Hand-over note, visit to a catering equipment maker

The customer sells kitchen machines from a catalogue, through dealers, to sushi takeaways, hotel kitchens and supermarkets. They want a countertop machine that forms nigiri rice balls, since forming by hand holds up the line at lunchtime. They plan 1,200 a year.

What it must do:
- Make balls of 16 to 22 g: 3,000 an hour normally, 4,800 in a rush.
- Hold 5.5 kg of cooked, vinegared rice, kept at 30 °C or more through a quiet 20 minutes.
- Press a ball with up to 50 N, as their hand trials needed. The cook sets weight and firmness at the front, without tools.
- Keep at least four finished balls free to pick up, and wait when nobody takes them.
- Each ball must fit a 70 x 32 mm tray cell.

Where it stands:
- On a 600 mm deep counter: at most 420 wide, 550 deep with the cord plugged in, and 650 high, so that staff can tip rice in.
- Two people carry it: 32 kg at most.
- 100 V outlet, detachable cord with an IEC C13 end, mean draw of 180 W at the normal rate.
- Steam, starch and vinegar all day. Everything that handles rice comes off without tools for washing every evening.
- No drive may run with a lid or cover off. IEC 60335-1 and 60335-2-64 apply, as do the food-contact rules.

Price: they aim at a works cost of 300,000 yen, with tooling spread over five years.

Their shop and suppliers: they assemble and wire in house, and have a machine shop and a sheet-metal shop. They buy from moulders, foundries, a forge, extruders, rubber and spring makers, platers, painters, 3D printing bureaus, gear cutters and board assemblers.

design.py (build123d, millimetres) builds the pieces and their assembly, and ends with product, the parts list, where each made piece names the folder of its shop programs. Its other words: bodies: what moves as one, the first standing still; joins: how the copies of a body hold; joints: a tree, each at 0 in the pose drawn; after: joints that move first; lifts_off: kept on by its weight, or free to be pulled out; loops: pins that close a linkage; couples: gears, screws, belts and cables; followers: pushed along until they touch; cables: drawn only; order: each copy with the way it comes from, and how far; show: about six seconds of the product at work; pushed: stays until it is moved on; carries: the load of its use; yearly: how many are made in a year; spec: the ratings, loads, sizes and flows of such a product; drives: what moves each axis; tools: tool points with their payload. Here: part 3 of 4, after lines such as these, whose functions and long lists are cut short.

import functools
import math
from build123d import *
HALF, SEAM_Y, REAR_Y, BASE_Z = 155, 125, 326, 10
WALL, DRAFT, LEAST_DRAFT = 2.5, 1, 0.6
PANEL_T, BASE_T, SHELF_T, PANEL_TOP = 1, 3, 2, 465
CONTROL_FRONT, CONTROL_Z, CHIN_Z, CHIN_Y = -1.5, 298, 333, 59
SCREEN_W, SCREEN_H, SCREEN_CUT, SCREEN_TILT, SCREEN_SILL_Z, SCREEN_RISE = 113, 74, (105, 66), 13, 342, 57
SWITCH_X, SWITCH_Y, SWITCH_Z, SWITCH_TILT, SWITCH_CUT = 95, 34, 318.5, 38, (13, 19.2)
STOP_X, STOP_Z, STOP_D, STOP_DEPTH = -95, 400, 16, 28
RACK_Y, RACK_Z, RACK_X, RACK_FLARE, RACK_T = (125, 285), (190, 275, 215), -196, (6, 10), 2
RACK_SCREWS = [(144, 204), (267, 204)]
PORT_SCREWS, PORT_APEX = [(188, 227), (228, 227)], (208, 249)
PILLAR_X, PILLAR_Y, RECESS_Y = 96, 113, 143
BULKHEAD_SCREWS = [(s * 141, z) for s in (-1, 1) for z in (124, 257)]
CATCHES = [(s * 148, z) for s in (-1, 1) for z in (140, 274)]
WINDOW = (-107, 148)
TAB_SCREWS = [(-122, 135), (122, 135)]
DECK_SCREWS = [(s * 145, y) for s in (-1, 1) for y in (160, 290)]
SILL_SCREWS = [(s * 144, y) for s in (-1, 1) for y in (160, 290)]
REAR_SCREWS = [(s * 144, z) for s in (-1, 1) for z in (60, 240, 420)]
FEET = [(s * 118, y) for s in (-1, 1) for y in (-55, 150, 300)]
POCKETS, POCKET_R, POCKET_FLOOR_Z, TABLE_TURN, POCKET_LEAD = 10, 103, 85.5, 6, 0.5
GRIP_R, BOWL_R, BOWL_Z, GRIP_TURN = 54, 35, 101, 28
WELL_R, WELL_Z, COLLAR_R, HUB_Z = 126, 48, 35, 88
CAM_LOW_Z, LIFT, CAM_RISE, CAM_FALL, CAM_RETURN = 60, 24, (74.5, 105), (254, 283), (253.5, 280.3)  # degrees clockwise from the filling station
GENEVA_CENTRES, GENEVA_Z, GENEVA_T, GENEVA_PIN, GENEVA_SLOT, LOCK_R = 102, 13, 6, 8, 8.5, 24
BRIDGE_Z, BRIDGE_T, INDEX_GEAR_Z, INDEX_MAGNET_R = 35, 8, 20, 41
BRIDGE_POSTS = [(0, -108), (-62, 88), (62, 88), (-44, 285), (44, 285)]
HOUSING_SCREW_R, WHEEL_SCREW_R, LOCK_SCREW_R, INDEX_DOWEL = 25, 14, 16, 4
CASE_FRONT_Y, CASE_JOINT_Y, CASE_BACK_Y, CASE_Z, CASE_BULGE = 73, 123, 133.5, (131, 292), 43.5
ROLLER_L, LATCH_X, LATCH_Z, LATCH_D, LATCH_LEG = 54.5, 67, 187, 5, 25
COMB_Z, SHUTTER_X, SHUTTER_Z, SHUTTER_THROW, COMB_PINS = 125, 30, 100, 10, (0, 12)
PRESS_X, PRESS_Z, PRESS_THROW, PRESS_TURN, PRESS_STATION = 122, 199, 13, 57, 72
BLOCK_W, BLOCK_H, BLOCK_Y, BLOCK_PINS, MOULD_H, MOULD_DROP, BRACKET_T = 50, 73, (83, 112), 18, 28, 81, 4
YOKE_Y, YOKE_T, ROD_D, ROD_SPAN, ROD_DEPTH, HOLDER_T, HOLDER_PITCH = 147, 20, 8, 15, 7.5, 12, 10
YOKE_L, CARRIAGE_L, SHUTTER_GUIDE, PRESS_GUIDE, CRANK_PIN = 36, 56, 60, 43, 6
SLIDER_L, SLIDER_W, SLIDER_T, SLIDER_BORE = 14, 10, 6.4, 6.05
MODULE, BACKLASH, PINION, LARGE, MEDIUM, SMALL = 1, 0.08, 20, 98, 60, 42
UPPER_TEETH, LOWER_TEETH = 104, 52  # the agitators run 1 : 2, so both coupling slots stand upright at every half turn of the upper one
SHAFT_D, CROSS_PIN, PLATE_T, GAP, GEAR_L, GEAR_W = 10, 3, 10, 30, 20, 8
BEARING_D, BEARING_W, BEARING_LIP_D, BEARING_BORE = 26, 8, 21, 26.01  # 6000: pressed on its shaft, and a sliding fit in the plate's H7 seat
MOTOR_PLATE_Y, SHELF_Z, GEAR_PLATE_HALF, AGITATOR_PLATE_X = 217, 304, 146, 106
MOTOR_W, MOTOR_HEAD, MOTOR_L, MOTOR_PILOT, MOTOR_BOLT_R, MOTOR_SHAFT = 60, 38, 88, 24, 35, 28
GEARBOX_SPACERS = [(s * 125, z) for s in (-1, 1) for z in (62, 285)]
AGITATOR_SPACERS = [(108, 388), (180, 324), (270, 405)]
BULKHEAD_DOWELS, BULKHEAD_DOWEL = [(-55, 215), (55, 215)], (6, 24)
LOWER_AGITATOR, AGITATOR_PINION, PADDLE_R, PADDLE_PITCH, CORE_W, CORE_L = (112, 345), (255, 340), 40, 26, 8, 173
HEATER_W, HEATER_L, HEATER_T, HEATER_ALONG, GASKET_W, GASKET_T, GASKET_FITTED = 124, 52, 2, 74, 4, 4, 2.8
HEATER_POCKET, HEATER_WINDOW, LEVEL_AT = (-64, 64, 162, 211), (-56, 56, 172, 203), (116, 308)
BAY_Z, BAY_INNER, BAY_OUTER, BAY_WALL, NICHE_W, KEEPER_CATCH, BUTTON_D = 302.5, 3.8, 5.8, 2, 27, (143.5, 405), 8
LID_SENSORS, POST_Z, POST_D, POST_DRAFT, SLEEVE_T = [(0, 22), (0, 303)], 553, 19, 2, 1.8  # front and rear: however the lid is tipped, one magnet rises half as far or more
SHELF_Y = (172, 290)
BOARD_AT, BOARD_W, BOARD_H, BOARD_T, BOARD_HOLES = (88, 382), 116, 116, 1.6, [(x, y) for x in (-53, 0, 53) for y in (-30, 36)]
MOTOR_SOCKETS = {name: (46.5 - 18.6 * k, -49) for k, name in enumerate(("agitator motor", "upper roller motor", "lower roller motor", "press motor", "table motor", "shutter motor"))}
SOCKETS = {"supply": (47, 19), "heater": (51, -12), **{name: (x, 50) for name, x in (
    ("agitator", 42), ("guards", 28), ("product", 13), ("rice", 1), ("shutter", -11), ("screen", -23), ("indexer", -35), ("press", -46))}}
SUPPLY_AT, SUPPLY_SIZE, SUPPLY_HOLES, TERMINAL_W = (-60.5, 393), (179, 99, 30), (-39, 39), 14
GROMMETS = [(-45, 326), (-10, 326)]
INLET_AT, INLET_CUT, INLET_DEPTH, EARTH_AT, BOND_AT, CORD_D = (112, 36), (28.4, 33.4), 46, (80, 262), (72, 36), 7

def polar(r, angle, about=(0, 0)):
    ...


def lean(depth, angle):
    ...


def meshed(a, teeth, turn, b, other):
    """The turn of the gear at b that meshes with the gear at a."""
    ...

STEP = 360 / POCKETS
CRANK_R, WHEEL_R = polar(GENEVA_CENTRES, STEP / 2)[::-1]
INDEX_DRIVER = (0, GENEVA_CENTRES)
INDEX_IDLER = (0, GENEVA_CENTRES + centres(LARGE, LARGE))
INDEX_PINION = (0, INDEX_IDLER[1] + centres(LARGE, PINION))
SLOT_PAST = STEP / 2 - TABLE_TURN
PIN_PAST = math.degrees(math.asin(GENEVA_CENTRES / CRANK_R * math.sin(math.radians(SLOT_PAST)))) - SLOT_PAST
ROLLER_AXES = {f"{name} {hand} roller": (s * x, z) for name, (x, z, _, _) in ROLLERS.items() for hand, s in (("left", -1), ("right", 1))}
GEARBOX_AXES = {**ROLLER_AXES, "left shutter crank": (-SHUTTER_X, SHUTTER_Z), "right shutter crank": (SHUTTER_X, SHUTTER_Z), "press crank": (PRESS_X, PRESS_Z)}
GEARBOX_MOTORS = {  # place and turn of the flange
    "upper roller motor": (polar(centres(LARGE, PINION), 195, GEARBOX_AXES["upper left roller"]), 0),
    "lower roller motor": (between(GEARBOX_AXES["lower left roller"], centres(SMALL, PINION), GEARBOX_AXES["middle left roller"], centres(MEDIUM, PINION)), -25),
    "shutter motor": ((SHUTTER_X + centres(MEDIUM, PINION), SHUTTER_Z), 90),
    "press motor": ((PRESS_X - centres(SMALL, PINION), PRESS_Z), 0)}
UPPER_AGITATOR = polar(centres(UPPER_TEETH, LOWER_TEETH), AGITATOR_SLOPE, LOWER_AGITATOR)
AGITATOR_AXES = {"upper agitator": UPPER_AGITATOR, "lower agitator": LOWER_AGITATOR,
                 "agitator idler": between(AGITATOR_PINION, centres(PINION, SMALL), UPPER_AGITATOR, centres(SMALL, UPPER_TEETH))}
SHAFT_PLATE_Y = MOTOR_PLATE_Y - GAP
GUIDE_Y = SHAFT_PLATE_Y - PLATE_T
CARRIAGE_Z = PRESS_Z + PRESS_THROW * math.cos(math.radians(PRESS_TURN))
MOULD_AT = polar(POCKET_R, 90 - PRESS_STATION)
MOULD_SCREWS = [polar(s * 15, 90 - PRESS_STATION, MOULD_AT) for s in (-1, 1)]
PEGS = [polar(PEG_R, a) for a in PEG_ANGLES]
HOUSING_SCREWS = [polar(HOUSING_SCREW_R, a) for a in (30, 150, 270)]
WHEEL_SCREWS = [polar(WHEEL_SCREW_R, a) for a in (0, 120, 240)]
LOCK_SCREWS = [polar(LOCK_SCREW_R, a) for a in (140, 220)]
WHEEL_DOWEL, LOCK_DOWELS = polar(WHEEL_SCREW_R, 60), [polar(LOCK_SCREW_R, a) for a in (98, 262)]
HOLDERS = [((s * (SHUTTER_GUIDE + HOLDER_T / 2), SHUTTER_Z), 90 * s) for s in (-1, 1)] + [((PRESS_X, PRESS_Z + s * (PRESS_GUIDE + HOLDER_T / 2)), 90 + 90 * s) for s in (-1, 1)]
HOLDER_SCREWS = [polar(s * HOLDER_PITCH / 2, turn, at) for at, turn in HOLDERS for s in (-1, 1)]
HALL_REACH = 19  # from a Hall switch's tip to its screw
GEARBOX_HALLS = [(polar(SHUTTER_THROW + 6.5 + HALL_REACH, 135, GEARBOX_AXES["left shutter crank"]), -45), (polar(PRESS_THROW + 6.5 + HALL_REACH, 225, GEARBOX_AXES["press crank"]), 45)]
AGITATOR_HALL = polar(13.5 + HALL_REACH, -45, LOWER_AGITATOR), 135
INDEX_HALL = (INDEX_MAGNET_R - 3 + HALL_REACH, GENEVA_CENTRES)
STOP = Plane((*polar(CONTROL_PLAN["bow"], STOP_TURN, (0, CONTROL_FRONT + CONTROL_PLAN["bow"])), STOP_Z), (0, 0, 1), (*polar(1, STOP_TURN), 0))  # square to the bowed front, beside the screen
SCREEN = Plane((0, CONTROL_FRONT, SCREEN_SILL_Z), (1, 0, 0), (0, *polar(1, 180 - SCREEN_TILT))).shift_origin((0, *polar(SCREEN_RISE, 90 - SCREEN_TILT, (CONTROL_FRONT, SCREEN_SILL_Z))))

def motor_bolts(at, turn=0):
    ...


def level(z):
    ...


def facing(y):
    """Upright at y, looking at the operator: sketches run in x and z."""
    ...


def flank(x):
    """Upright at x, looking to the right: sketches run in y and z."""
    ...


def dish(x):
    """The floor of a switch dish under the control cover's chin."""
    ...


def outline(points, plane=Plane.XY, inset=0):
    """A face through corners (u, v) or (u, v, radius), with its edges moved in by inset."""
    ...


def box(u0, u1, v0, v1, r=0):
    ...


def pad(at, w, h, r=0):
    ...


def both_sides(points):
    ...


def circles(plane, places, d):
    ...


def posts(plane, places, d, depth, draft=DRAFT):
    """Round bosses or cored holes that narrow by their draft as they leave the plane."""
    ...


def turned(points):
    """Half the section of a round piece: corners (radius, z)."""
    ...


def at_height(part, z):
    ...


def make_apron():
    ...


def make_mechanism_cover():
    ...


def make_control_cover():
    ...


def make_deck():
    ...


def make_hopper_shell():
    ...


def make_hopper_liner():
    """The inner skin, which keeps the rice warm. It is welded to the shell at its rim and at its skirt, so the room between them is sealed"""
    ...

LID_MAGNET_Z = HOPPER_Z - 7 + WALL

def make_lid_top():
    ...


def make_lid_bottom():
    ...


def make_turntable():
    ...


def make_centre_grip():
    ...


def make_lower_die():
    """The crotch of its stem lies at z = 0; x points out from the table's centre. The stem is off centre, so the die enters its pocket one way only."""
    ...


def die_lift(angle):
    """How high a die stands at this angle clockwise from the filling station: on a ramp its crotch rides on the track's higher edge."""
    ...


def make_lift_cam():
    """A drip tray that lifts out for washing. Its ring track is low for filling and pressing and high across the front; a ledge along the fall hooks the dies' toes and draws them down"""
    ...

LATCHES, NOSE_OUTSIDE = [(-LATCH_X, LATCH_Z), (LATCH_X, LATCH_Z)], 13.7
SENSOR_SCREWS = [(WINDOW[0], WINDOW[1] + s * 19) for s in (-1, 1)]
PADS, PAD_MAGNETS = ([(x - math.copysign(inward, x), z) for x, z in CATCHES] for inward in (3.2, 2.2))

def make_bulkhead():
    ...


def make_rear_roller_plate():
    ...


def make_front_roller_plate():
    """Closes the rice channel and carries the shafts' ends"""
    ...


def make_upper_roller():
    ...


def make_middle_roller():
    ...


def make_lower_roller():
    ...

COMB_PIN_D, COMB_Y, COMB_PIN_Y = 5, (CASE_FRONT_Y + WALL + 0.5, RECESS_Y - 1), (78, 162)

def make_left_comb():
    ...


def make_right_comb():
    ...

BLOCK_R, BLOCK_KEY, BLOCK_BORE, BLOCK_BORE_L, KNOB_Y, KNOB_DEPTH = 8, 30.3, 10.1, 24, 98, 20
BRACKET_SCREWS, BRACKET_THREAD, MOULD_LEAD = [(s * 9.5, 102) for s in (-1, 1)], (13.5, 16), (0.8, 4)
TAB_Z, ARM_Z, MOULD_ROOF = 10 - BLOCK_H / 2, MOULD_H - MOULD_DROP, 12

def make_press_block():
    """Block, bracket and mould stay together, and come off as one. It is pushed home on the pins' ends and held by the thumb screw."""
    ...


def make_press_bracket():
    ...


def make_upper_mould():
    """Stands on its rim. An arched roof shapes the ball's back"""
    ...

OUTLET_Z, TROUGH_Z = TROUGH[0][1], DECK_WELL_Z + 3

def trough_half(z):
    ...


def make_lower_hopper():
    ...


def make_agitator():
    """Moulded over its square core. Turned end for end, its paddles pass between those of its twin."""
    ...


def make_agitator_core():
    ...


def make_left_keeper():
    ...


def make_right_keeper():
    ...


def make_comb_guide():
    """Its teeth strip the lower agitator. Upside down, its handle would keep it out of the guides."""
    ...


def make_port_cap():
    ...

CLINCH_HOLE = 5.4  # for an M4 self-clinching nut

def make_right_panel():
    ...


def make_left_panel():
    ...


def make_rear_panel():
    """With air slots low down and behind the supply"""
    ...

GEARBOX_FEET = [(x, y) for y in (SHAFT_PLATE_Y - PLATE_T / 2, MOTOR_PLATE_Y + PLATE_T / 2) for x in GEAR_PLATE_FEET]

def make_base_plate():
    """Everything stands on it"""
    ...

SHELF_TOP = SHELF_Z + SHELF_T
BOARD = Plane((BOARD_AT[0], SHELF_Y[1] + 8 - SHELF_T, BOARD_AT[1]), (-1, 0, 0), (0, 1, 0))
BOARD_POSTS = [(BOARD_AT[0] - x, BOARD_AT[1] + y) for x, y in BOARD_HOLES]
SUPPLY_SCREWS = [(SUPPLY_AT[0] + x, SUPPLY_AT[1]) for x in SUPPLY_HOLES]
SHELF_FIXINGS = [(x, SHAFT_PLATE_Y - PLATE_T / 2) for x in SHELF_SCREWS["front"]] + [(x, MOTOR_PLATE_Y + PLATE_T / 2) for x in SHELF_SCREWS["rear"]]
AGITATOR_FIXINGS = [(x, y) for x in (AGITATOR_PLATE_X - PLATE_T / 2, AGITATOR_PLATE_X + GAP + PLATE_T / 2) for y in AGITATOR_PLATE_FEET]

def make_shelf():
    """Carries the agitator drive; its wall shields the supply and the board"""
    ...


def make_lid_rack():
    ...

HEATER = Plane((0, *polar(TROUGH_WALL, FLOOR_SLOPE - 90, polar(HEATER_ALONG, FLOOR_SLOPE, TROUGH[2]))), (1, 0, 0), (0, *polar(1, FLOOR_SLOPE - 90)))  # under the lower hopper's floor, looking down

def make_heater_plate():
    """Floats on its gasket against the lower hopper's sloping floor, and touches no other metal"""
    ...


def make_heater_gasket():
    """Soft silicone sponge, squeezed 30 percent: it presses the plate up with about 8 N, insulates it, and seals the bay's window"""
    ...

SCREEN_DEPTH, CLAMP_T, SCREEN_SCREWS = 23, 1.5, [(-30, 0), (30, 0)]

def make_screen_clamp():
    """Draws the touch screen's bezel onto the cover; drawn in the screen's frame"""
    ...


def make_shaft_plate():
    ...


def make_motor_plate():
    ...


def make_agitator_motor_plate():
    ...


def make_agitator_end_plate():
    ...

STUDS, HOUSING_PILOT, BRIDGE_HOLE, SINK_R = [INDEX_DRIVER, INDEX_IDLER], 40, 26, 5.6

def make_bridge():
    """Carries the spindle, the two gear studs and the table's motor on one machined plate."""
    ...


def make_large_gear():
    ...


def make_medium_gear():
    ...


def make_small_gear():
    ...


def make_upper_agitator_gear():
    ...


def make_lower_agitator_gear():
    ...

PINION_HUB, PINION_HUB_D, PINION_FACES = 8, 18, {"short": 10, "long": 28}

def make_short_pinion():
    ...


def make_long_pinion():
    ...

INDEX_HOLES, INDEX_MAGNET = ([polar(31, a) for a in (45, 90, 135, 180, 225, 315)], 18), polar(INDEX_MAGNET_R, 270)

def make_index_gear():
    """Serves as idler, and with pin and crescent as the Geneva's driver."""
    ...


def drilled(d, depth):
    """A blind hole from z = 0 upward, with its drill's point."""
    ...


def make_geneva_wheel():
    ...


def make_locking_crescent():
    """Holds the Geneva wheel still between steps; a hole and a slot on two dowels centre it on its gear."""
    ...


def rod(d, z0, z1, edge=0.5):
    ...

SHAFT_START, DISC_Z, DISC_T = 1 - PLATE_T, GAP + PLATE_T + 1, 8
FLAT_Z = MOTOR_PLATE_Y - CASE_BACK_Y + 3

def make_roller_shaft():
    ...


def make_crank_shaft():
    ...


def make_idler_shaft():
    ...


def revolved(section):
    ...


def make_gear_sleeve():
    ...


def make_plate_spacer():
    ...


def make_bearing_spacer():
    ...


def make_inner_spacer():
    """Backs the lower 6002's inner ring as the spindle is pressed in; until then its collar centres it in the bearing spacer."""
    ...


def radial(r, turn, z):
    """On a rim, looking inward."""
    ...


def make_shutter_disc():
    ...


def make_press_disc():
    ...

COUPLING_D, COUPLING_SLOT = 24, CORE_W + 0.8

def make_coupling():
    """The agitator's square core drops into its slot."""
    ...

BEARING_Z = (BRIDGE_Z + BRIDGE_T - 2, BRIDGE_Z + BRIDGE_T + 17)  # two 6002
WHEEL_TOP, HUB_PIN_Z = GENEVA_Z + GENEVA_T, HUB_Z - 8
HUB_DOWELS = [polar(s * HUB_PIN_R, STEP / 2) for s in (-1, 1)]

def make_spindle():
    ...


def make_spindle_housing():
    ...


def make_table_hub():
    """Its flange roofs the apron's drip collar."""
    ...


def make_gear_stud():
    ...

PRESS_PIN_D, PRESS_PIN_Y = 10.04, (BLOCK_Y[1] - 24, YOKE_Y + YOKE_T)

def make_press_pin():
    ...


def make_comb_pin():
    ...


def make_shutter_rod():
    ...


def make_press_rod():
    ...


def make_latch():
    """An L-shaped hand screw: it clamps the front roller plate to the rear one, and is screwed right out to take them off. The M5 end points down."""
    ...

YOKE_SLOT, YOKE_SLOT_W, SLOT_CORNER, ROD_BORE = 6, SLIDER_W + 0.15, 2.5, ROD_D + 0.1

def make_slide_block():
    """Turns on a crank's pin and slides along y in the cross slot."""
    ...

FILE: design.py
def yoke(length, above, slot, pins, size, depth):
    """Runs along x on two rods; the crank's slide block works in the cross slot of its underside."""
    with BuildPart() as p:
        extrude(outline(box(-length / 2, length / 2, -ROD_SPAN - 7, above)), YOKE_T)
        extrude(circles(level(YOKE_T), pins, size), -depth, mode=Mode.SUBTRACT)
        with BuildSketch():
            RectangleRounded(YOKE_SLOT_W, slot, SLOT_CORNER)
        extrude(amount=YOKE_SLOT, mode=Mode.SUBTRACT)
        extrude(circles(flank(-length / 2), [(s * ROD_SPAN, YOKE_T - ROD_DEPTH) for s in (-1, 1)], ROD_BORE), length, mode=Mode.SUBTRACT)
    return p.part


YOKE = dict(length=YOKE_L, above=COMB_Z - SHUTTER_Z + 7, slot=2 * SHUTTER_THROW + SLIDER_L + 6, pins=[(k * COMB_PINS[1], COMB_Z - SHUTTER_Z) for k in (-1, 0, 1)], size=5.1, depth=COMB_PIN_Y[1] - YOKE_Y + 0.2)
CARRIAGE = dict(length=CARRIAGE_L, above=ROD_SPAN + 7, slot=2 * PRESS_THROW + SLIDER_L + 12, pins=[(s * BLOCK_PINS, 0) for s in (-1, 1)], size=10, depth=YOKE_T)


def make_shutter_yoke():
    return yoke(**YOKE)


CARRIAGE_CROSS_PINS, CARRIAGE_CROSS_DEPTH = [Plane((s * CARRIAGE_L / 2, 0, YOKE_T / 2), z_dir=(-s, 0, 0)) for s in (-1, 1)], 21


def make_press_carriage():
    with BuildPart() as p:
        add(yoke(**CARRIAGE))
        add([end * drilled(CROSS_PIN, CARRIAGE_CROSS_DEPTH) for end in CARRIAGE_CROSS_PINS], mode=Mode.SUBTRACT)
    return p.part


HOLDER_L, HOLDER_H, ROD_Z, ROD_SEAT = 2 * ROD_SPAN + 14, GUIDE_Y - YOKE_Y, GUIDE_Y - YOKE_Y - ROD_DEPTH, 7.5


def make_rod_holder():
    with BuildPart() as p:
        Box(HOLDER_L, HOLDER_T, HOLDER_H, align=(Align.CENTER, Align.CENTER, Align.MIN))
        with Locations(*((s * HOLDER_PITCH / 2, 0, HOLDER_H) for s in (-1, 1))):
            CounterBoreHole(2.25, 3.75, 4.5)
        extrude(circles(facing(HOLDER_T / 2), [(s * ROD_SPAN, ROD_Z) for s in (-1, 1)], ROD_D), ROD_SEAT, mode=Mode.SUBTRACT)
        extrude(circles(facing(HOLDER_T / 2), [(s * ROD_SPAN, ROD_Z) for s in (-1, 1)], ROD_D - 0.2), ROD_SEAT + 0.6, mode=Mode.SUBTRACT)
    return p.part


def make_controller_board():
    """The bare board"""
    with BuildPart() as p:
        with BuildSketch():
            RectangleRounded(BOARD_W, BOARD_H, 2)
            with Locations(*BOARD_HOLES):
                Circle(1.6, mode=Mode.SUBTRACT)
            with Locations(SOCKETS["supply"]), Locations((-6.17, 3), (6.17, 3)):  # for the pegs of the supply's Mega-Fit socket
                Circle(1.5, mode=Mode.SUBTRACT)
        extrude(amount=BOARD_T)
    return p.part


# ---- Bought parts
def make_screw(kind, d, length):
    r = d / 2
    head = {"cap": [(0.75 * d + 0.5, 0), (0.75 * d + 0.5, d, 0.3), (0, d)], "button": [(0.95 * d, 0), (0.95 * d, 0.1 * d), (0.45 * d, 0.55 * d), (0, 0.55 * d)],
            "pan": [(d - 0.2 * (d != 4), 0), (d - 0.2 * (d != 4), 0.77 * d, 0.5 * d), (0, 0.77 * d)], "countersunk": [(1.12 * d, 0), (0, 0)], "set": [(0, 0)]}[kind]
    top = head[-1][1]
    with BuildPart() as p:
        revolve(turned([(0, -length), (0.78 * r, -length), (r, 0.12 * d - length), (r, -0.62 * d if kind == "countersunk" else 0), *head]), Axis.Z)
        with BuildSketch(level(top)):
            if kind == "pan":
                Rectangle(d, 0.22 * d)
                Rectangle(0.22 * d, d)
            else:
                RegularPolygon({"cap": 0.4, "set": 0.25}.get(kind, 0.3) * d, 6, major_radius=False)
        extrude(amount=-0.4 * d, mode=Mode.SUBTRACT)
    return p.part


def make_ring(bore, d, length):
    return revolved([(bore / 2, 0), (d / 2, 0), (d / 2, length), (bore / 2, length)])


def make_pin(d, length, edge):
    return revolved(rod(d, 0, length, edge))


def make_hexagon(flats, bore, length):
    with BuildPart() as p:
        with BuildSketch():
            RegularPolygon(flats / 2, 6, major_radius=False)
            Circle(bore / 2, mode=Mode.SUBTRACT)
        extrude(amount=length)
    return p.part


def make_spring_pin(length):
    return revolved([(0.9, -length / 2), (CROSS_PIN / 2, -length / 2), (CROSS_PIN / 2, length / 2), (0.9, length / 2)])


def make_clinch_nut():
    return revolved([(2, -0.9), (CLINCH_HOLE / 2, -0.9), (CLINCH_HOLE / 2, 0), (3.95, 0), (3.95, 2), (2, 2)])


def make_gearmotor():
    """Square gearhead, brushless motor and built-in driver; z = 0 is the mounting face, the lead leaves along y."""
    with BuildPart() as p:
        with BuildSketch():
            RectangleRounded(MOTOR_W, MOTOR_W, 5)
            with Locations(*motor_bolts((0, 0))):
                Circle(2.25, mode=Mode.SUBTRACT)
        extrude(amount=-MOTOR_HEAD)
        revolve(turned([(0, -MOTOR_L), (29, -MOTOR_L, 3), (29, -MOTOR_HEAD), (MOTOR_PILOT / 2 - 0.03, -MOTOR_HEAD), (MOTOR_PILOT / 2 - 0.03, 2), (0, 2)]), Axis.Z)
        extrude(outline(pad((0, MOTOR_LEAD[1]), 16, 10, 2), facing(MOTOR_LEAD[0])), 6)
        extrude(circles(level(2), [(0, 0)], SHAFT_D + 0.1), -22, mode=Mode.SUBTRACT)
    return p.part


MOTOR_LEAD = (32, -76)


def make_motor_shaft():
    with BuildPart() as p:
        revolve(turned(rod(SHAFT_D, -19.9, MOTOR_SHAFT)), Axis.Z)
        extrude(outline(box(SHAFT_D / 2 - 1, SHAFT_D, -SHAFT_D, SHAFT_D), level(3)), MOTOR_SHAFT, mode=Mode.SUBTRACT)
    return p.part


def make_hall_switch():
    with BuildPart() as p:
        with BuildSketch():
            add(outline(box(-5, HALL_REACH, -4, 4, 1)))
            Circle(1.6, mode=Mode.SUBTRACT)
        extrude(amount=6)
    return p.part


SENSOR_DIP = 6  # under the edge of the cover's notch, onto the ball at the last station and over an empty die


def make_product_sensor():
    aim = Plane.XY.rotated((-SENSOR_DIP, 0, 0))
    with BuildPart() as p:
        extrude(outline(pad((0, 0), 11, 25, 1), aim.offset(4.2)), 17)
        extrude(outline(pad((0, 0), 6, 13, 1), aim.offset(1.5)), 2.7)
        extrude(outline(pad((0, 0), 8, 46, 3), level(9)), 3)
        extrude(circles(level(9), [(0, y - WINDOW[1]) for _, y in SENSOR_SCREWS], 3.2), 3, mode=Mode.SUBTRACT)
    return p.part


def make_rice_sensor():
    """On its foot, which the control cover's tab screw holds. It feels the moist rice along x through the unbroken walls of bay and hopper; the acetal paddles hardly register."""
    y, z = LEVEL_AT[0] - TAB_SCREWS[0][1], LEVEL_AT[1] - CONTROL_Z - WALL
    face = -trough_half(LEVEL_AT[1]) - BAY_OUTER - 0.5 - TAB_SCREWS[0][0]
    with BuildPart() as p:
        extrude(outline(box(-7, 30, -7, 6, 2)), 2)
        extrude(outline(box(10, face, y - 10, -4, 1), level(1.5)), 2 * z - 1)
        extrude(circles(Plane.XY, [(0, 0)], 4.5), 2, mode=Mode.SUBTRACT)
    return p.part


def make_touch_screen():
    with BuildPart() as p:
        extrude(outline(pad((0, 0), SCREEN_W, SCREEN_H, 1.5)), 4)
        fillet(at_height(p, 4), 1)
        extrude(outline(pad((0, 0), SCREEN_CUT[0] - 0.6, SCREEN_CUT[1] - 1.2, 1)), -SCREEN_DEPTH)
        extrude(outline(pad((0, 0), 92, 41), level(4)), -1, mode=Mode.SUBTRACT)
        extrude(circles(level(-SCREEN_DEPTH), SCREEN_SCREWS, 4), 9, mode=Mode.SUBTRACT)
    return p.part


def make_screen_glass():
    with BuildPart() as p:
        extrude(outline(pad((0, 0), 92, 41), level(3)), 0.8)
    return p.part


def make_rocker_switch():
    with BuildPart() as p:
        extrude(outline(pad((0, 0), 15, 21, 1)), 2)
        extrude(outline([(-8, 2), (-8, 6.5), (0, 3.5), (8, 2.6), (8, 2)], flank(-5)), 10)
        extrude(outline(pad((0, 0), 12.8, 19)), -13)
        extrude(outline(both_sides([(9, -8), (10.2, -WALL), (9, -WALL)]), flank(-3)), 6)
        for x in (-3.5, 3.5):
            for y in (-4, 4):
                extrude(outline(pad((x, y), 4.8, 0.8), level(-13)), -6)
    return p.part


def make_stop_button():
    """Its collar lies on the control cover's front at z = 0."""
    r = STOP_D / 2
    return revolved([(0, -STOP_DEPTH), (r, -STOP_DEPTH), (r, 0), (12, 0), (12, 3), (7, 3), (7, 9), (14.5, 9), (14.5, 21, 4), (0, 21)])


def make_power_supply():
    w, h, t = SUPPLY_SIZE
    with BuildPart() as p:
        extrude(outline(pad((0, 0), w, h, 1)), t)
        for s in (-1, 1):  # terminal strips
            extrude(outline(pad((s * (w - TERMINAL_W) / 2, 0), TERMINAL_W, h), level(t)), -16, mode=Mode.SUBTRACT)
        extrude(circles(Plane.XY, [(x, 0) for x in SUPPLY_HOLES], 3), 6, mode=Mode.SUBTRACT)
    return p.part


COUPLER = both_sides([(12, 3), (12, -9), (8, -13)])  # IEC 60320 C13 and C14
CORD_END = (12, -5, 14)


def make_mains_inlet():
    """Snaps into the rear panel, with its fuse drawer below the socket"""
    w, h = INLET_CUT[0] - 0.4, INLET_CUT[1] - 0.4
    with BuildPart() as p:
        extrude(outline(pad((0, 0), w, h, 1)), -INLET_DEPTH)
        extrude(outline(pad((0, 0), w + 4, h + 4, 2)), 3)
        extrude(outline(pad((0, 12), 22, 7, 1), level(3)), 1)
        extrude(outline(both_sides([(w / 2 - 1, -9), (w / 2 + 0.8, -PANEL_T), (w / 2 - 1, -PANEL_T)]), facing(5)), 10)
        extrude(outline(COUPLER, level(3)), -16, mode=Mode.SUBTRACT)
    return p.part


def make_cord_connector():
    """Angled, so that the cord leaves to the right"""
    x, y, z = CORD_END
    with BuildPart() as p:
        extrude(outline(COUPLER, level(3), -0.02), -15.5)
        extrude(outline(pad((4, y), 36, 21, 4), level(3)), 21)
        fillet(at_height(p, 24), 3)
        add(posts(flank(21), [(y, z)], 13, 17, 6))  # the boot is moulded round the cord's sheath
        extrude(circles(flank(x), [(y, z)], CORD_D), 30, mode=Mode.SUBTRACT)
    return p.part


def make_grommet():
    return revolved([(9, -SHELF_T - 2), (13, -SHELF_T - 2, 1), (13, -SHELF_T), (11, -SHELF_T), (11, 0), (13, 0), (13, 2, 1), (9, 2)])


def make_heater_mat():
    with BuildPart() as p:
        extrude(outline(pad((0, 0), 110, 38, 3)), 2)
        extrude(outline(pad((0, 0), 24, 14, 2), level(2)), 4)  # thermostat, fuse and thermistor
    return p.part


def make_foot():
    return revolved([(5, 0), (11, 0, 1.5), (13, BASE_Z - BASE_T), (2.25, BASE_Z - BASE_T), (2.25, 5), (5, 5)])


def make_knob_screw():
    return revolved([(0, -20), (1.6, -20), (2, -19.5), (2, 0), (7.5, 0), (7.5, 5, 1), (0, 5)])


def make_bush():
    return revolved([(5, 3), (9, 3), (9, 4), (6, 4), (6, 12), (5, 12)])


def make_cable_clip():
    """Sticks on at z = 0; the lead runs along y."""
    with BuildPart() as p:
        extrude(outline(pad((0, 0), 14, 14, 2)), 1)
        extrude(outline([(-3.3, 1), (3.3, 1), (3.3, 6.8, 3), (-3.3, 6.8, 3)], facing(3)), 6)
        extrude(circles(facing(3), [(0, 3.5)], 4.6), 6, mode=Mode.SUBTRACT)
    return p.part


def make_earth_lug():
    with BuildPart() as p:
        with BuildSketch():
            Circle(4)
            add(outline(box(0, 14, -2, 2)))
            Circle(2.15, mode=Mode.SUBTRACT)
        extrude(amount=1)
        extrude(outline(box(8, 14, -2, 2)), 4)
    return p.part


# ---- Where the copies stand
OVER = Rot(180, 0, 0)
GEARBOX, AGITATOR_BOX = facing(MOTOR_PLATE_Y).location, flank(AGITATOR_PLATE_X).location


def on(plane, places, over=False):
    return [plane.location * Pos(*at) * (OVER if over else Location()) for at in places]


def gear_train():
    """By name, for the shafts and motors of both gearboxes: the place of each in its box, and the turn of its gear or pinion."""
    at = {**GEARBOX_AXES, **AGITATOR_AXES, **{name: place for name, (place, _) in GEARBOX_MOTORS.items()}, "agitator motor": AGITATOR_PINION}
    turn = {"upper left roller": 0, "middle left roller": 0, "left shutter crank": -90 + 90 / MEDIUM, "press crank": PRESS_TURN + 90 / SMALL, "upper agitator": 90 / UPPER_TEETH}
    for follower, driver in MESHES:
        turn[follower] = meshed(at[driver], TEETH[driver], turn[driver], at[follower], TEETH[follower])
    for name, pin in (("right shutter crank", 90), ("lower agitator", 0)):
        turn[name] = pin + 90 / TEETH[name]
    return at, turn


TEETH = {**{name: {"upper": LARGE, "middle": MEDIUM, "lower": SMALL}[name.split()[0]] for name in ROLLER_AXES}, "left shutter crank": MEDIUM, "right shutter crank": MEDIUM, "press crank": SMALL,
         "upper agitator": UPPER_TEETH, "lower agitator": LOWER_TEETH, "agitator idler": SMALL, **{name: PINION for name in (*GEARBOX_MOTORS, "agitator motor")}}
MESHES = [("upper right roller", "upper left roller"), ("upper roller motor", "upper left roller"), ("middle right roller", "middle left roller"), ("lower roller motor", "middle left roller"),
          ("lower left roller", "lower roller motor"), ("lower right roller", "lower left roller"), ("right shutter crank", "left shutter crank"), ("shutter motor", "right shutter crank"),
          ("press motor", "press crank"), ("lower agitator", "upper agitator"), ("agitator idler", "upper agitator"), ("agitator motor", "agitator idler")]
AT, TURN = gear_train()
SHAFTS, MOTORS = [*GEARBOX_AXES, *AGITATOR_AXES], [*GEARBOX_MOTORS, "agitator motor", "table motor"]
MIDDLE = [name for name in ROLLER_AXES if name.startswith("middle")]
FAR = [name for name in ROLLER_AXES if name not in MIDDLE]
AXIS = {name: (AGITATOR_BOX if "agitator" in name else GEARBOX) * Pos(*at) for name, at in AT.items()}
END_FOR_END = Pos(0, 0, GAP) * OVER
GEAR_PLACE = {name: AXIS[name] * Rot(0, 0, TURN[name]) * (END_FOR_END if name in FAR else Location()) for name in SHAFTS}
SHAFT_PLACE = {name: AXIS[name] * Rot(0, 0, TURN[name] + (90 if name in FAR else -90) / TEETH[name]) * (END_FOR_END if "agitator" in name else Location()) for name in SHAFTS}
BEARING_PLACES = [AXIS[name] * Pos(0, 0, z) for name in SHAFTS for z in (-BEARING_W, GAP)]
DISCS = ["left shutter crank", "right shutter crank", "press crank", "upper agitator", "lower agitator"]

DISC_PLACE = {name: SHAFT_PLACE[name] * Pos(0, 0, DISC_Z) for name in DISCS}
DISC_MAGNETS = [DISC_PLACE[name] * radial(r, turn, DISC_T / 2).location for name, r, turn in (
    ("left shutter crank", SHUTTER_THROW + 5, 225), ("press crank", PRESS_THROW + 5, 225), ("lower agitator", COUPLING_D / 2, 45))]
CRANKS = {"left shutter": SHUTTER_THROW, "right shutter": SHUTTER_THROW, "press": PRESS_THROW}
SLIDER_PLACE = {name: facing(pin.Y - DISC_T - 0.3).location * Pos(pin.X, pin.Z) * Rot(0, 0, 90 * (name == "press"))
                for name, throw in CRANKS.items() for pin in [(DISC_PLACE[f"{name} crank"] * Pos(0, throw)).position]}
ACROSS = Rot(0, 90, 0)

DRIVER_TURN = PIN_PAST - 90
IDLER_TURN = meshed(INDEX_DRIVER, LARGE, DRIVER_TURN, INDEX_IDLER, LARGE)
DRIVER, IDLER = Pos(*INDEX_DRIVER, INDEX_GEAR_Z) * Rot(0, 0, DRIVER_TURN), Pos(*INDEX_IDLER, INDEX_GEAR_Z) * Rot(0, 0, IDLER_TURN)
SPINDLE_PLACE, TABLE = Rot(0, 0, 90 - SLOT_PAST), Rot(0, 0, TABLE_TURN - 90)
BRIDGE_TOP = BRIDGE_Z + BRIDGE_T
DIE_ANGLES = [TABLE_TURN - 90 + k * STEP for k in range(POCKETS)]
DIE_LIFTS = [die_lift((90 - a) % 360) for a in DIE_ANGLES]

MOTOR_PLACE = {**{name: AXIS[name] * Pos(0, 0, -PLATE_T) * Rot(0, 0, GEARBOX_MOTORS.get(name, (0, 0))[1]) for name in MOTORS[:5]},
               "table motor": Pos(*INDEX_PINION, BRIDGE_TOP) * Rot(0, 180, 0)}
OUTPUT_PLACE = {**{name: AXIS[name] * Pos(0, 0, -PLATE_T) * Rot(0, 0, TURN[name]) for name in MOTORS[:5]},
                "table motor": Pos(*INDEX_PINION, BRIDGE_TOP) * Rot(0, 0, meshed(INDEX_IDLER, LARGE, IDLER_TURN, INDEX_PINION, PINION)) * OVER}
PINION_PLACE = {name: place * Pos(0, 0, 6 if name == "table motor" else 3) for name, place in OUTPUT_PLACE.items()}

SHUT_X = SHUTTER_X - SHUTTER_THROW
PRESS = Pos(PRESS_X, 0, CARRIAGE_Z)
CARRIAGE_PLACE = facing(YOKE_Y + YOKE_T).location * Pos(PRESS_X, CARRIAGE_Z) * Rot(0, 0, 90)
MOULD_PLACE = Pos(*MOULD_AT, CARRIAGE_Z - MOULD_DROP) * Rot(0, 0, 90 - PRESS_STATION)
AGITATORS = [Pos(0, *UPPER_AGITATOR) * Rot(0, 0, 180), Pos(0, *LOWER_AGITATOR)]
HALL_PLACES = [*(facing(GUIDE_Y).location * Pos(*at) * Rot(0, 0, turn) for at, turn in GEARBOX_HALLS),
               flank(AGITATOR_PLATE_X - PLATE_T).location * Pos(*AGITATOR_HALL[0]) * Rot(0, 0, AGITATOR_HALL[1]) * OVER, Pos(*INDEX_HALL, BRIDGE_Z) * Rot(0, 180, 0)]
POCKET_PLACES = on(facing(PILLAR_Y - 3), PAD_MAGNETS, over=True)
INLET = facing(REAR_Y).location * Pos(*INLET_AT) * OVER
CLIPS = [(-1, 310, 130), (-1, 310, 300), (1, 247, 120), (1, 247, 265), (1, 310, 380)]
EARTH_PLACES = [*on(level(BASE_Z), [EARTH_AT]), *on(facing(REAR_Y - PANEL_T), [BOND_AT])]
HEATER_PLACE = HEATER.location * Pos(0, 0, HEATER_T)


def panel_nuts(s):
    mine = lambda places: [at for at in places if at[0] * s > 0]
    return [*on(facing(SEAM_Y + PANEL_T), mine(BULKHEAD_SCREWS), over=True), *on(facing(REAR_Y - 2 * PANEL_T), mine(REAR_SCREWS)), *on(level(BASE_Z + PANEL_T), mine(SILL_SCREWS)),
            *on(level(PANEL_TOP - PANEL_T), mine(DECK_SCREWS), over=True), *on(flank(s * (HALF - PANEL_T)), RACK_SCREWS + PORT_SCREWS, over=s > 0)]


if __name__ == "__main__":
    pan, long_pan, base_screw, small_pan = make_screw("pan", 4, 8), make_screw("pan", 4, 16), make_screw("pan", 5, 12), make_screw("pan", 3, 6)
    clinch, cross_pin, magnet, big_magnet = make_clinch_nut(), make_spring_pin(20), make_pin(4, 2, 0.1), make_pin(8, 3, 0.15)
    outer, inner, big_outer, big_inner = make_ring(15.7, BEARING_D, BEARING_W), make_ring(SHAFT_D, 15.1, BEARING_W), make_ring(21, 32, 9), make_ring(15, 20.4, 9)
    gears = {LARGE: make_large_gear(), MEDIUM: make_medium_gear(), SMALL: make_small_gear()}
    motor, output, set_screw, motor_bolt = make_gearmotor(), make_motor_shaft(), make_screw("set", 4, 5), make_screw("cap", 4, 45)
    short_pinion, long_pinion, index_gear, bush, stud = make_short_pinion(), make_long_pinion(), make_index_gear(), make_bush(), make_gear_stud()
    roller_shaft, crank_shaft, sleeve, spacer, spacer_bolt = make_roller_shaft(), make_crank_shaft(), make_gear_sleeve(), make_plate_spacer(), make_screw("cap", 5, 50)
    shutter_disc, coupling, crank_pin, shutter_yoke, holder = make_shutter_disc(), make_coupling(), make_pin(CRANK_PIN, 14, 0.6), make_shutter_yoke(), make_rod_holder()
    shutter_rod, press_rod, comb_pin, press_pin, holder_screw = make_shutter_rod(), make_press_rod(), make_comb_pin(), make_press_pin(), make_screw("cap", 4, 35)
    upper_roller, middle_roller, lower_roller, latch, seal = make_upper_roller(), make_middle_roller(), make_lower_roller(), make_latch(), make_ring(SHAFT_D, 18, 5)
    agitator, core, die, cap, foot, grommet = make_agitator(), make_agitator_core(), make_lower_die(), make_port_cap(), make_foot(), make_grommet()
    hall, hall_screw, button, dowel = make_hall_switch(), make_screw("pan", 3, 12), make_screw("button", 4, 12), make_pin(6, 8, 0.6)
    bridge_post, apron_post, bridge_screw, stud_screw = make_hexagon(8, 5, BRIDGE_Z - BASE_Z), make_hexagon(8, 5, WELL_Z - 3 - BASE_Z), make_screw("countersunk", 5, 16), make_screw("countersunk", 5, 12)
    peg, housing_screw, nut, standoff, insert, tapping = make_screw("cap", 5, 12), make_screw("cap", 4, 16), make_hexagon(7, 4, 3.2), make_ring(3, 4.2, 8), revolved(box(2, 2.5, -6, 0)), make_screw("pan", 2.9, 9.5)
    index_dowel, bulkhead_dowel, slide_block = make_pin(INDEX_DOWEL, 12, 0.4), make_pin(*BULKHEAD_DOWEL, 0.6), make_slide_block()
    mould_screw, mould_washer = make_screw("pan", 4, 10), make_ring(4.3, 9, 0.8)
    rolling = lambda stage: [SHAFT_PLACE[f"{stage} {hand} roller"] * Pos(0, 0, FLAT_Z + ROLLER_L / 2) for hand in ("left", "right")]
    underside, earth_stud, lug, lock_washer = level(BASE_Z - BASE_T), make_pin(4, 12, 0.01), make_earth_lug(), make_ring(4.3, 8, 0.5)
    tab_screw, supply_screw, reed, clip, latch_insert = make_screw("pan", 4, 12), make_screw("pan", 3, 5), make_pin(8, 12, 0.3), make_cable_clip(), make_ring(LATCH_D, 8, 8)
    assembly = Compound(children=[
        underside * make_base_plate(),  # Base plate-1
        *[Pos(*at) * foot for at in FEET],  # Foot
        *[place * pan for place in on(level(5), FEET, over=True)],  # Foot screw
        *[place * clinch for place in on(level(BASE_Z), FEET)],  # Base nut
        *[place * base_screw for place in on(underside, BRIDGE_POSTS + PEGS + GEARBOX_FEET, over=True)],  # Base screw
        Location() * make_apron(),  # Apron-1
        *[place * apron_post for place in on(level(BASE_Z), PEGS)],  # Apron post
        *[place * peg for place in on(level(WELL_Z), PEGS)],  # Apron screw
        Location() * make_left_panel(),  # Left panel-1
        Location() * make_right_panel(),  # Right panel-1
        *[place * clinch for s in (-1, 1) for place in panel_nuts(s)],  # Panel nut
        *[place * pan for place in on(underside, SILL_SCREWS, over=True)],  # Sill screw
        *[Plane((s * HALF, PORT_APEX[0], PORT_SCREWS[0][1]), (0, s, 0), (s, 0, 0)).location * cap for s in (-1, 1)],  # Port cap
        *[place * pan for s in (-1, 1) for place in on(flank(s * (HALF + WALL)), PORT_SCREWS, over=s < 0)],  # Port screw
        Location() * make_lid_rack(),  # Lid rack-1
        *[place * pan for place in on(flank(-HALF - RACK_T), RACK_SCREWS, over=True) + on(flank(HALF), RACK_SCREWS)],  # Rack screw
        facing(REAR_Y).location * make_rear_panel(),  # Rear panel-1
        *[place * pan for place in on(facing(REAR_Y), REAR_SCREWS, over=True)],  # Rear screw
        Location() * make_bulkhead(),  # Bulkhead-1
        *[place * long_pan for place in on(facing(PILLAR_Y + 0.8), BULKHEAD_SCREWS)],  # Bulkhead screw
        *[place * seal for place in on(facing(CASE_BACK_Y + WALL), ROLLER_AXES.values(), over=True)],  # Lip seal
        *[place * big_magnet for place in POCKET_PLACES[1:3]],  # Catch magnet
        *[place * reed for place in POCKET_PLACES[::3]],  # Cover switch
        Location() * make_mechanism_cover(),  # Mechanism cover-1
        *[place * big_magnet for place in on(facing(PILLAR_Y - 3), CATCHES)],  # Cover magnet
        Location() * make_control_cover(),  # Control cover-1
        *[Pos(*at, CONTROL_Z + WALL + lift) * tab_screw for at, lift in zip(TAB_SCREWS, (2, 0))],  # Tab screw
        *[place * nut for place in on(level(CONTROL_Z - WALL - 0.08), TAB_SCREWS, over=True)],  # Tab nut
        SCREEN.location * make_touch_screen(),  # Touch screen-1
        SCREEN.location * make_screen_glass(),  # Screen glass-1
        SCREEN.location * make_screen_clamp(),  # Screen clamp-1
        *[place * pan for place in on(SCREEN.offset(-SCREEN_DEPTH - CLAMP_T), SCREEN_SCREWS, over=True)],  # Screen screw
        dish(SWITCH_X).location * make_rocker_switch(),  # Rocker switch-1
        STOP.location * make_stop_button(),  # Stop button-1
        STOP.location * Pos(0, 0, -WALL - 3.08) * make_hexagon(20, STOP_D, 3),  # Stop nut-1
        Location() * make_deck(),  # Deck-1
        *[place * pan for place in on(level(PANEL_TOP + WALL), DECK_SCREWS)],  # Deck screw
        *[Pos(*at, POST_Z - 14) * reed for at in LID_SENSORS],  # Lid switch
        *[Pos(*at, LID_MAGNET_Z) * big_magnet for at in LID_SENSORS],  # Lid magnet
        Location() * make_hopper_shell(),  # Hopper shell-1
        Location() * make_hopper_liner(),  # Hopper liner-1
        Location() * make_lid_bottom(),  # Lid bottom-1
        Location() * make_lid_top(),  # Lid top-1
        Location() * make_lower_hopper(),  # Lower hopper-1
        *[place * agitator for place in AGITATORS],  # Agitator
        *[place * core for place in AGITATORS],  # Agitator core
        Pos(0.1 - trough_half(TROUGH_Z), 0, TROUGH_Z) * Rot(0, -LEAST_DRAFT, 0) * make_left_keeper(),  # Left keeper-1
        Pos(trough_half(TROUGH_Z) - 0.1, 0, TROUGH_Z) * Rot(0, LEAST_DRAFT, 0) * make_right_keeper(),  # Right keeper-1
        Plane((0, 66.6, 346), (-1, 0, 0), (0, 1, 0)).location * make_comb_guide(),  # Comb guide-1
        Location() * make_rear_roller_plate(),  # Rear roller plate-1
        Location() * make_front_roller_plate(),  # Front roller plate-1
        *[facing(CASE_FRONT_Y - LATCH_D / 2).location * Pos(*at) * Rot(0, 0, turn) * latch for at, turn in zip(LATCHES, (-12, 188))],  # Latch
        *[place * upper_roller for place in rolling("upper")],  # Upper roller
        *[place * middle_roller for place in rolling("middle")],  # Middle roller
        *[place * lower_roller for place in rolling("lower")],  # Lower roller
        Pos(-SHUT_X, 0, COMB_Z) * make_left_comb(),  # Left comb-1
        Pos(SHUT_X, 0, COMB_Z) * make_right_comb(),  # Right comb-1
        *[place * comb_pin for place in on(facing(sum(COMB_PIN_Y) / 2), [(s * (SHUT_X + x), COMB_Z) for s in (-1, 1) for x in COMB_PINS])],  # Comb pin
        PRESS * make_press_block(),  # Press block-1
        PRESS * make_press_bracket(),  # Press bracket-1
        *[PRESS * place * long_pan for place in on(level(TAB_Z - BRACKET_T), BRACKET_SCREWS, over=True)],  # Bracket screw
        PRESS * Pos(0, KNOB_Y, BLOCK_H / 2) * make_knob_screw(),  # Knob screw-1
        MOULD_PLACE * make_upper_mould(),  # Upper mould-1
        *[place * insert for place in on(level(CARRIAGE_Z + ARM_Z), MOULD_SCREWS)],  # Mould insert
        *[place * mould_washer for place in on(level(CARRIAGE_Z + ARM_Z + BRACKET_T), MOULD_SCREWS)],  # Mould washer
        *[place * mould_screw for place in on(level(CARRIAGE_Z + ARM_Z + BRACKET_T + 0.8), MOULD_SCREWS)],  # Mould screw
        TABLE * make_turntable(),  # Turntable-1
        Rot(0, 0, GRIP_TURN) * make_centre_grip(),  # Centre grip-1
        Pos(0, 0, HUB_Z + 4) * OVER * revolved(box(4, 4.5, -8, 0)),  # Grip insert-1
        *[Rot(0, 0, a) * Pos(POCKET_R, 0, CAM_LOW_Z + up) * die for a, up in zip(DIE_ANGLES, DIE_LIFTS)],  # Lower die
        Location() * make_lift_cam(),  # Lift cam-1
        Pos(0, 0, BRIDGE_Z) * make_bridge(),  # Bridge-1
        *[place * bridge_post for place in on(level(BASE_Z), BRIDGE_POSTS)],  # Bridge post
        *[place * bridge_screw for place in on(level(BRIDGE_TOP), BRIDGE_POSTS)],  # Bridge screw
        Pos(0, 0, BRIDGE_TOP) * make_spindle_housing(),  # Spindle housing-1
        *[place * housing_screw for place in on(level(BRIDGE_Z), HOUSING_SCREWS, over=True)],  # Housing screw
        *[Pos(0, 0, z) * big_outer for z in BEARING_Z],  # Spindle outer ring
        *[Pos(0, 0, z) * big_inner for z in BEARING_Z],  # Spindle inner ring
        Pos(0, 0, BEARING_Z[0] + 9) * make_bearing_spacer(),  # Bearing spacer-1
        Pos(0, 0, BEARING_Z[0] + 9) * make_inner_spacer(),  # Inner spacer-1
        SPINDLE_PLACE * make_spindle(),  # Spindle-1
        SPINDLE_PLACE * make_table_hub(),  # Table hub-1
        SPINDLE_PLACE * Pos(0, 0, HUB_PIN_Z) * ACROSS * make_spring_pin(24),  # Hub pin-1
        *[SPINDLE_PLACE * Pos(*at, HUB_Z - 5) * dowel for at in HUB_DOWELS],  # Hub dowel
        SPINDLE_PLACE * Pos(0, 0, GENEVA_Z) * make_geneva_wheel(),  # Geneva wheel-1
        *[SPINDLE_PLACE * Pos(*at, GENEVA_Z) * OVER * button for at in WHEEL_SCREWS],  # Wheel screw
        SPINDLE_PLACE * Pos(*WHEEL_DOWEL, GENEVA_Z) * index_dowel,  # Wheel dowel-1
        *[place * index_gear for place in (DRIVER, IDLER)],  # Index gear
        *[place * bush for place in (DRIVER, IDLER)],  # Index bush
        *[place * stud for place in on(level(INDEX_GEAR_Z), STUDS)],  # Gear stud
        *[place * stud_screw for place in on(level(BRIDGE_TOP), STUDS)],  # Stud screw
        DRIVER * Pos(CRANK_R, 0, -6.5) * make_pin(GENEVA_PIN, 14, 0.8),  # Geneva pin-1
        DRIVER * Pos(0, 0, -GENEVA_T) * make_locking_crescent(),  # Locking crescent-1
        *[DRIVER * Pos(*at, -GENEVA_T) * OVER * button for at in LOCK_SCREWS],  # Crescent screw
        *[DRIVER * Pos(*at, -GENEVA_T) * index_dowel for at in LOCK_DOWELS],  # Crescent dowel
        facing(SHAFT_PLATE_Y).location * make_shaft_plate(),  # Shaft plate-1
        *[place * latch_insert for place in on(facing(GUIDE_Y), LATCHES, over=True)],  # Latch insert
        *[place * bulkhead_dowel for place in on(facing(SHAFT_PLATE_Y), BULKHEAD_DOWELS)],  # Bulkhead dowel
        facing(MOTOR_PLATE_Y + PLATE_T).location * make_motor_plate(),  # Motor plate-1
        flank(AGITATOR_PLATE_X - PLATE_T).location * make_agitator_motor_plate(),  # Agitator motor plate-1
        flank(AGITATOR_PLATE_X + GAP).location * make_agitator_end_plate(),  # Agitator end plate-1
        *[place * Pos(*at) * spacer for place, ats in ((GEARBOX, GEARBOX_SPACERS), (AGITATOR_BOX, AGITATOR_SPACERS)) for at in ats],  # Plate spacer
        *[place * Pos(*at, -PLATE_T) * OVER * spacer_bolt for place, ats in ((GEARBOX, GEARBOX_SPACERS), (AGITATOR_BOX, AGITATOR_SPACERS)) for at in ats],  # Spacer bolt
        *[place * outer for place in BEARING_PLACES],  # Outer ring
        *[place * inner for place in BEARING_PLACES],  # Inner ring
        *[SHAFT_PLACE[name] * roller_shaft for name in ROLLER_AXES],  # Roller shaft
        *[SHAFT_PLACE[name] * crank_shaft for name in DISCS],  # Crank shaft
        SHAFT_PLACE["agitator idler"] * make_idler_shaft(),  # Idler shaft-1
        *[GEAR_PLACE[name] * gears[LARGE] for name in SHAFTS if TEETH[name] == LARGE],  # Large gear
        *[GEAR_PLACE[name] * gears[MEDIUM] for name in SHAFTS if TEETH[name] == MEDIUM],  # Medium gear
        *[GEAR_PLACE[name] * gears[SMALL] for name in SHAFTS if TEETH[name] == SMALL],  # Small gear
        GEAR_PLACE["upper agitator"] * make_upper_agitator_gear(),  # Upper agitator gear-1
        GEAR_PLACE["lower agitator"] * make_lower_agitator_gear(),  # Lower agitator gear-1
        *[GEAR_PLACE[name] * Pos(0, 0, GEAR_L) * sleeve for name in SHAFTS],  # Gear sleeve
        *[SHAFT_PLACE[name] * Pos(0, 0, GAP / 2) * ACROSS * cross_pin for name in SHAFTS],  # Gear pin
        *[DISC_PLACE[name] * shutter_disc for name in DISCS[:2]],  # Shutter disc
        DISC_PLACE["press crank"] * make_press_disc(),  # Press disc-1
        *[DISC_PLACE[name] * coupling for name in DISCS[3:]],  # Coupling
        *[DISC_PLACE[name] * Pos(0, 0, DISC_T / 2) * ACROSS * cross_pin for name in DISCS],  # Disc pin
        *[DISC_PLACE[f"{name} crank"] * Pos(0, throw, 0) * crank_pin for name, throw in CRANKS.items()],  # Crank pin
        *[place * slide_block for place in SLIDER_PLACE.values()],  # Slide block
        *[place * magnet for place in (*DISC_MAGNETS, DRIVER * Pos(*INDEX_MAGNET, GEAR_W - 2))],  # Home magnet
        *[place * hall for place in HALL_PLACES],  # Hall switch
        *[place * Pos(0, 0, 6) * hall_screw for place in HALL_PLACES],  # Hall screw
        *[place * shutter_yoke for place in on(facing(YOKE_Y + YOKE_T), [(-SHUT_X, SHUTTER_Z), (SHUT_X, SHUTTER_Z)])],  # Shutter yoke
        CARRIAGE_PLACE * make_press_carriage(),  # Press carriage-1
        *[CARRIAGE_PLACE * end.location * Pos(0, 0, 10) * cross_pin for end in CARRIAGE_CROSS_PINS],  # Carriage pin
        *[place * press_pin for place in on(facing(PRESS_PIN_Y[1]), [(PRESS_X, CARRIAGE_Z + s * BLOCK_PINS) for s in (-1, 1)])],  # Press pin
        *[Pos(0, GUIDE_Y - ROD_Z, SHUTTER_Z + s * ROD_SPAN) * ACROSS * shutter_rod for s in (-1, 1)],  # Shutter rod
        *[Pos(PRESS_X + s * ROD_SPAN, GUIDE_Y - ROD_Z, PRESS_Z) * press_rod for s in (-1, 1)],  # Press rod
        *[facing(GUIDE_Y).location * Pos(*at) * Rot(0, 0, turn) * holder for at, turn in HOLDERS],  # Rod holder
        *[place * holder_screw for place in on(facing(YOKE_Y + 4.5), HOLDER_SCREWS)],  # Holder screw
        *[MOTOR_PLACE[name] * motor for name in ("upper roller motor", "agitator motor")],  # Slow gearmotor
        *[OUTPUT_PLACE[name] * output for name in ("upper roller motor", "agitator motor")],  # Slow output shaft
        *[MOTOR_PLACE[name] * motor for name in ("lower roller motor", "press motor")],  # Middle gearmotor
        *[OUTPUT_PLACE[name] * output for name in ("lower roller motor", "press motor")],  # Middle output shaft
        *[MOTOR_PLACE[name] * motor for name in ("shutter motor", "table motor")],  # Fast gearmotor
        *[OUTPUT_PLACE[name] * output for name in ("shutter motor", "table motor")],  # Fast output shaft
        *[MOTOR_PLACE[name] * Pos(*at, -MOTOR_HEAD) * OVER * motor_bolt for name in MOTORS for at in motor_bolts((0, 0))],  # Motor bolt
        *[PINION_PLACE[name] * long_pinion for name in MOTORS[:2]],  # Long pinion
        *[PINION_PLACE[name] * short_pinion for name in MOTORS[2:]],  # Short pinion
        *[PINION_PLACE[name] * Pos(PINION_HUB_D / 2, 0, PINION_HUB / 2) * ACROSS * set_screw for name in MOTORS],  # Pinion screw
        Location() * make_shelf(),  # Shelf-1
        *[place * base_screw for place in on(level(SHELF_TOP), SHELF_FIXINGS) + on(level(SHELF_Z), AGITATOR_FIXINGS, over=True)],  # Shelf screw
        HEATER.location * make_heater_plate(),  # Heater plate-1
        HEATER_PLACE * make_heater_mat(),  # Heater mat-1
        HEATER_PLACE * Pos(0, 0, (GASKET_FITTED - GASKET_T) / 2) * make_heater_gasket(),  # Heater gasket-1
        *[place * grommet for place in on(facing(SHELF_Y[1]), GROMMETS, over=True)],  # Grommet
        Plane((SUPPLY_AT[0], SHELF_Y[1], SUPPLY_AT[1]), (-1, 0, 0), (0, 1, 0)).location * make_power_supply(),  # Power supply-1
        *[place * supply_screw for place in on(facing(SHELF_Y[1] - SHELF_T), SUPPLY_SCREWS)],  # Supply screw
        BOARD.location * make_controller_board(),  # Controller board-1
        *[place * standoff for place in on(facing(SHELF_Y[1] - SHELF_T), BOARD_POSTS, over=True)],  # Board standoff
        *[place * small_pan for place in on(BOARD.offset(BOARD_T), BOARD_HOLES)],  # Board screw
        Plane((WINDOW[0], PILLAR_Y, WINDOW[1]), (-1, 0, 0), (0, 1, 0)).location * make_product_sensor(),  # Product sensor-1
        *[place * tapping for place in on(facing(PILLAR_Y + 12), SENSOR_SCREWS, over=True)],  # Sensor screw
        Pos(*TAB_SCREWS[0], CONTROL_Z + WALL) * make_rice_sensor(),  # Rice sensor-1
        *[Plane((s * (HALF - PANEL_T), y, z), (0, 1, 0), (-s, 0, 0)).location * clip for s, y, z in CLIPS],  # Cable clip
        INLET * make_mains_inlet(),  # Mains inlet-1
        INLET * make_cord_connector(),  # Cord connector-1
        *[place * Pos(0, 0, -t) * earth_stud for place, t in zip(EARTH_PLACES, (BASE_T, PANEL_T))],  # Earth stud
        *[place * lug for place in EARTH_PLACES],  # Earth lug
        *[place * Pos(0, 0, 1) * lock_washer for place in EARTH_PLACES],  # Earth washer
        *[place * Pos(0, 0, 1.5) * nut for place in EARTH_PLACES],  # Earth nut
    ])


# ---- Cables
# The leads end inside their plugs, and the signal leads' ties to the plates are left off
def point(place, *local):
    return list((place * Pos(*local)).position)


def cable(d, colour, *corners, bend=3.4):
    """Runs straight from corner to corner, and rounds each corner with a radius of bend diameters."""
    points = [Vector(*corner) for corner in corners]
    ways = [(b - a).normalized() for a, b in zip(points, points[1:])]
    through = [(points[0], ways[0])]
    for corner, a, b in zip(points[1:], ways, ways[1:]):
        run = lean(bend * d, a.get_angle(b) / 2)
        through += [(corner - a * run, a), (corner + b * run, b)]
    return {"d": d, "finish": f"{colour} rubber", "through": [["frame", list(at), list(way)] for at, way in (*through, (points[-1], ways[-1]))]}


def motor_lead(name, straight, *corners):
    x, y, z = point(BOARD.location, *MOTOR_SOCKETS[name], BOARD_T + 3)
    start = [point(MOTOR_PLACE[name], 0, MOTOR_LEAD[0] + out, MOTOR_LEAD[1]) for out in (0, straight)]
    return cable(4, "black", *start, *corners[:-1], (x, y, corners[-1]), (x, y, z))


def to_socket(name, y, z, pin=0):
    """The last corners of a lead: up over the board at y, from the height z, and into its plug."""
    x, top, high = point(BOARD.location, SOCKETS[name][0], SOCKETS[name][1] + pin, BOARD_T + 4)
    return [(x, y, z), (x, y, high), (x, top, high)]


def through_wall(name, grommet, seat, y_in, pin=0):
    """From y_in through one of the shelf's grommets to the board."""
    x, z = polar(5.6, 72 * seat, GROMMETS[grommet])
    y = (321, 317)[grommet] + pin / 1.5
    return [(x, y_in, z), (x, y, z), *to_socket(name, y, z, pin)]


def lid_plug(pin, y):
    """From under the deck down to the guards' plug."""
    x, top, z = point(BOARD.location, SOCKETS["guards"][0] + pin, SOCKETS["guards"][1], BOARD_T + 4)
    return [(x, y, UNDER_DECK_Z), (x, y, z), (x, top, z)]


def hall_lead(k, straight):
    return [point(HALL_PLACES[k], -5 - out, 0, 3) for out in (0, straight)]


def stop_lead(side, straight):
    """Into the back of the stop button."""
    return [point(STOP.location, side, 0, -STOP_DEPTH - out) for out in (straight, 0)]


def switch_lead(side):
    """From a pair of the rocker switch's tabs."""
    return [point(dish(SWITCH_X).location, x, side * 4, -16) for x in (5.9, 42)]


INLET_Y, SIDE_RUN_X, UNDER_DECK_Z = REAR_Y - INLET_DEPTH, 150.5, 459
SLACK_Y, EARTH_SLACK_X, MAINS_SLACK_X, MAINS_SLACK_Z = 234, (84, 130), 106, 18  # loops that let the rear panel stand off; the earth comes taut last

MAINS_X, OUTPUT_X = (SUPPLY_AT[0] + s * (SUPPLY_SIZE[0] / 2 - TERMINAL_W) for s in (-1, 1))
CABLES = [
    cable(CORD_D, "#77726a", point(INLET, *CORD_END), point(INLET, 62, *CORD_END[1:]), *((x, y, CORD_D / 2) for x, y in ((224, 339), (303, 275), (327, 217), (357, 193), (422, 192))), bend=8),
    cable(2, "green", (110, INLET_Y, 24), (110, 269, 24), *((x, SLACK_Y, BASE_Z + 2.5) for x in EARTH_SLACK_X), (EARTH_SLACK_X[1], EARTH_AT[1], BASE_Z + 2.5), point(EARTH_PLACES[0], 14, 0, 2.5)),
    cable(2, "green", (103, INLET_Y, 30), (103, 270, 30), (88, 270, BOND_AT[1]), point(EARTH_PLACES[1], 23, 0, 2.5), point(EARTH_PLACES[1], 14, 0, 2.5)),
    cable(2, "green", (INLET_AT[0] - 14, 310, 24), (-SIDE_RUN_X, 310, 24), (-SIDE_RUN_X, 310, 380), (MAINS_X, 310, 380)),
    cable(4.5, "grey", *switch_lead(-1), (146, 88, 304.5), (SIDE_RUN_X, 150, 304.5), (SIDE_RUN_X, 247, 304.5), (SIDE_RUN_X, 247, MAINS_SLACK_Z), (MAINS_SLACK_X, SLACK_Y, MAINS_SLACK_Z), (118, 258, 42), (118, INLET_Y, 42)),
    cable(4.5, "grey", *switch_lead(1), (146, 85, 309.5), (SIDE_RUN_X, 150, 309.5), (SIDE_RUN_X, 310, 309.5), (SIDE_RUN_X, 310, 452), (-SIDE_RUN_X - 1, 310, 452), (-SIDE_RUN_X - 1, 310, 395), (MAINS_X, 310, 395)),
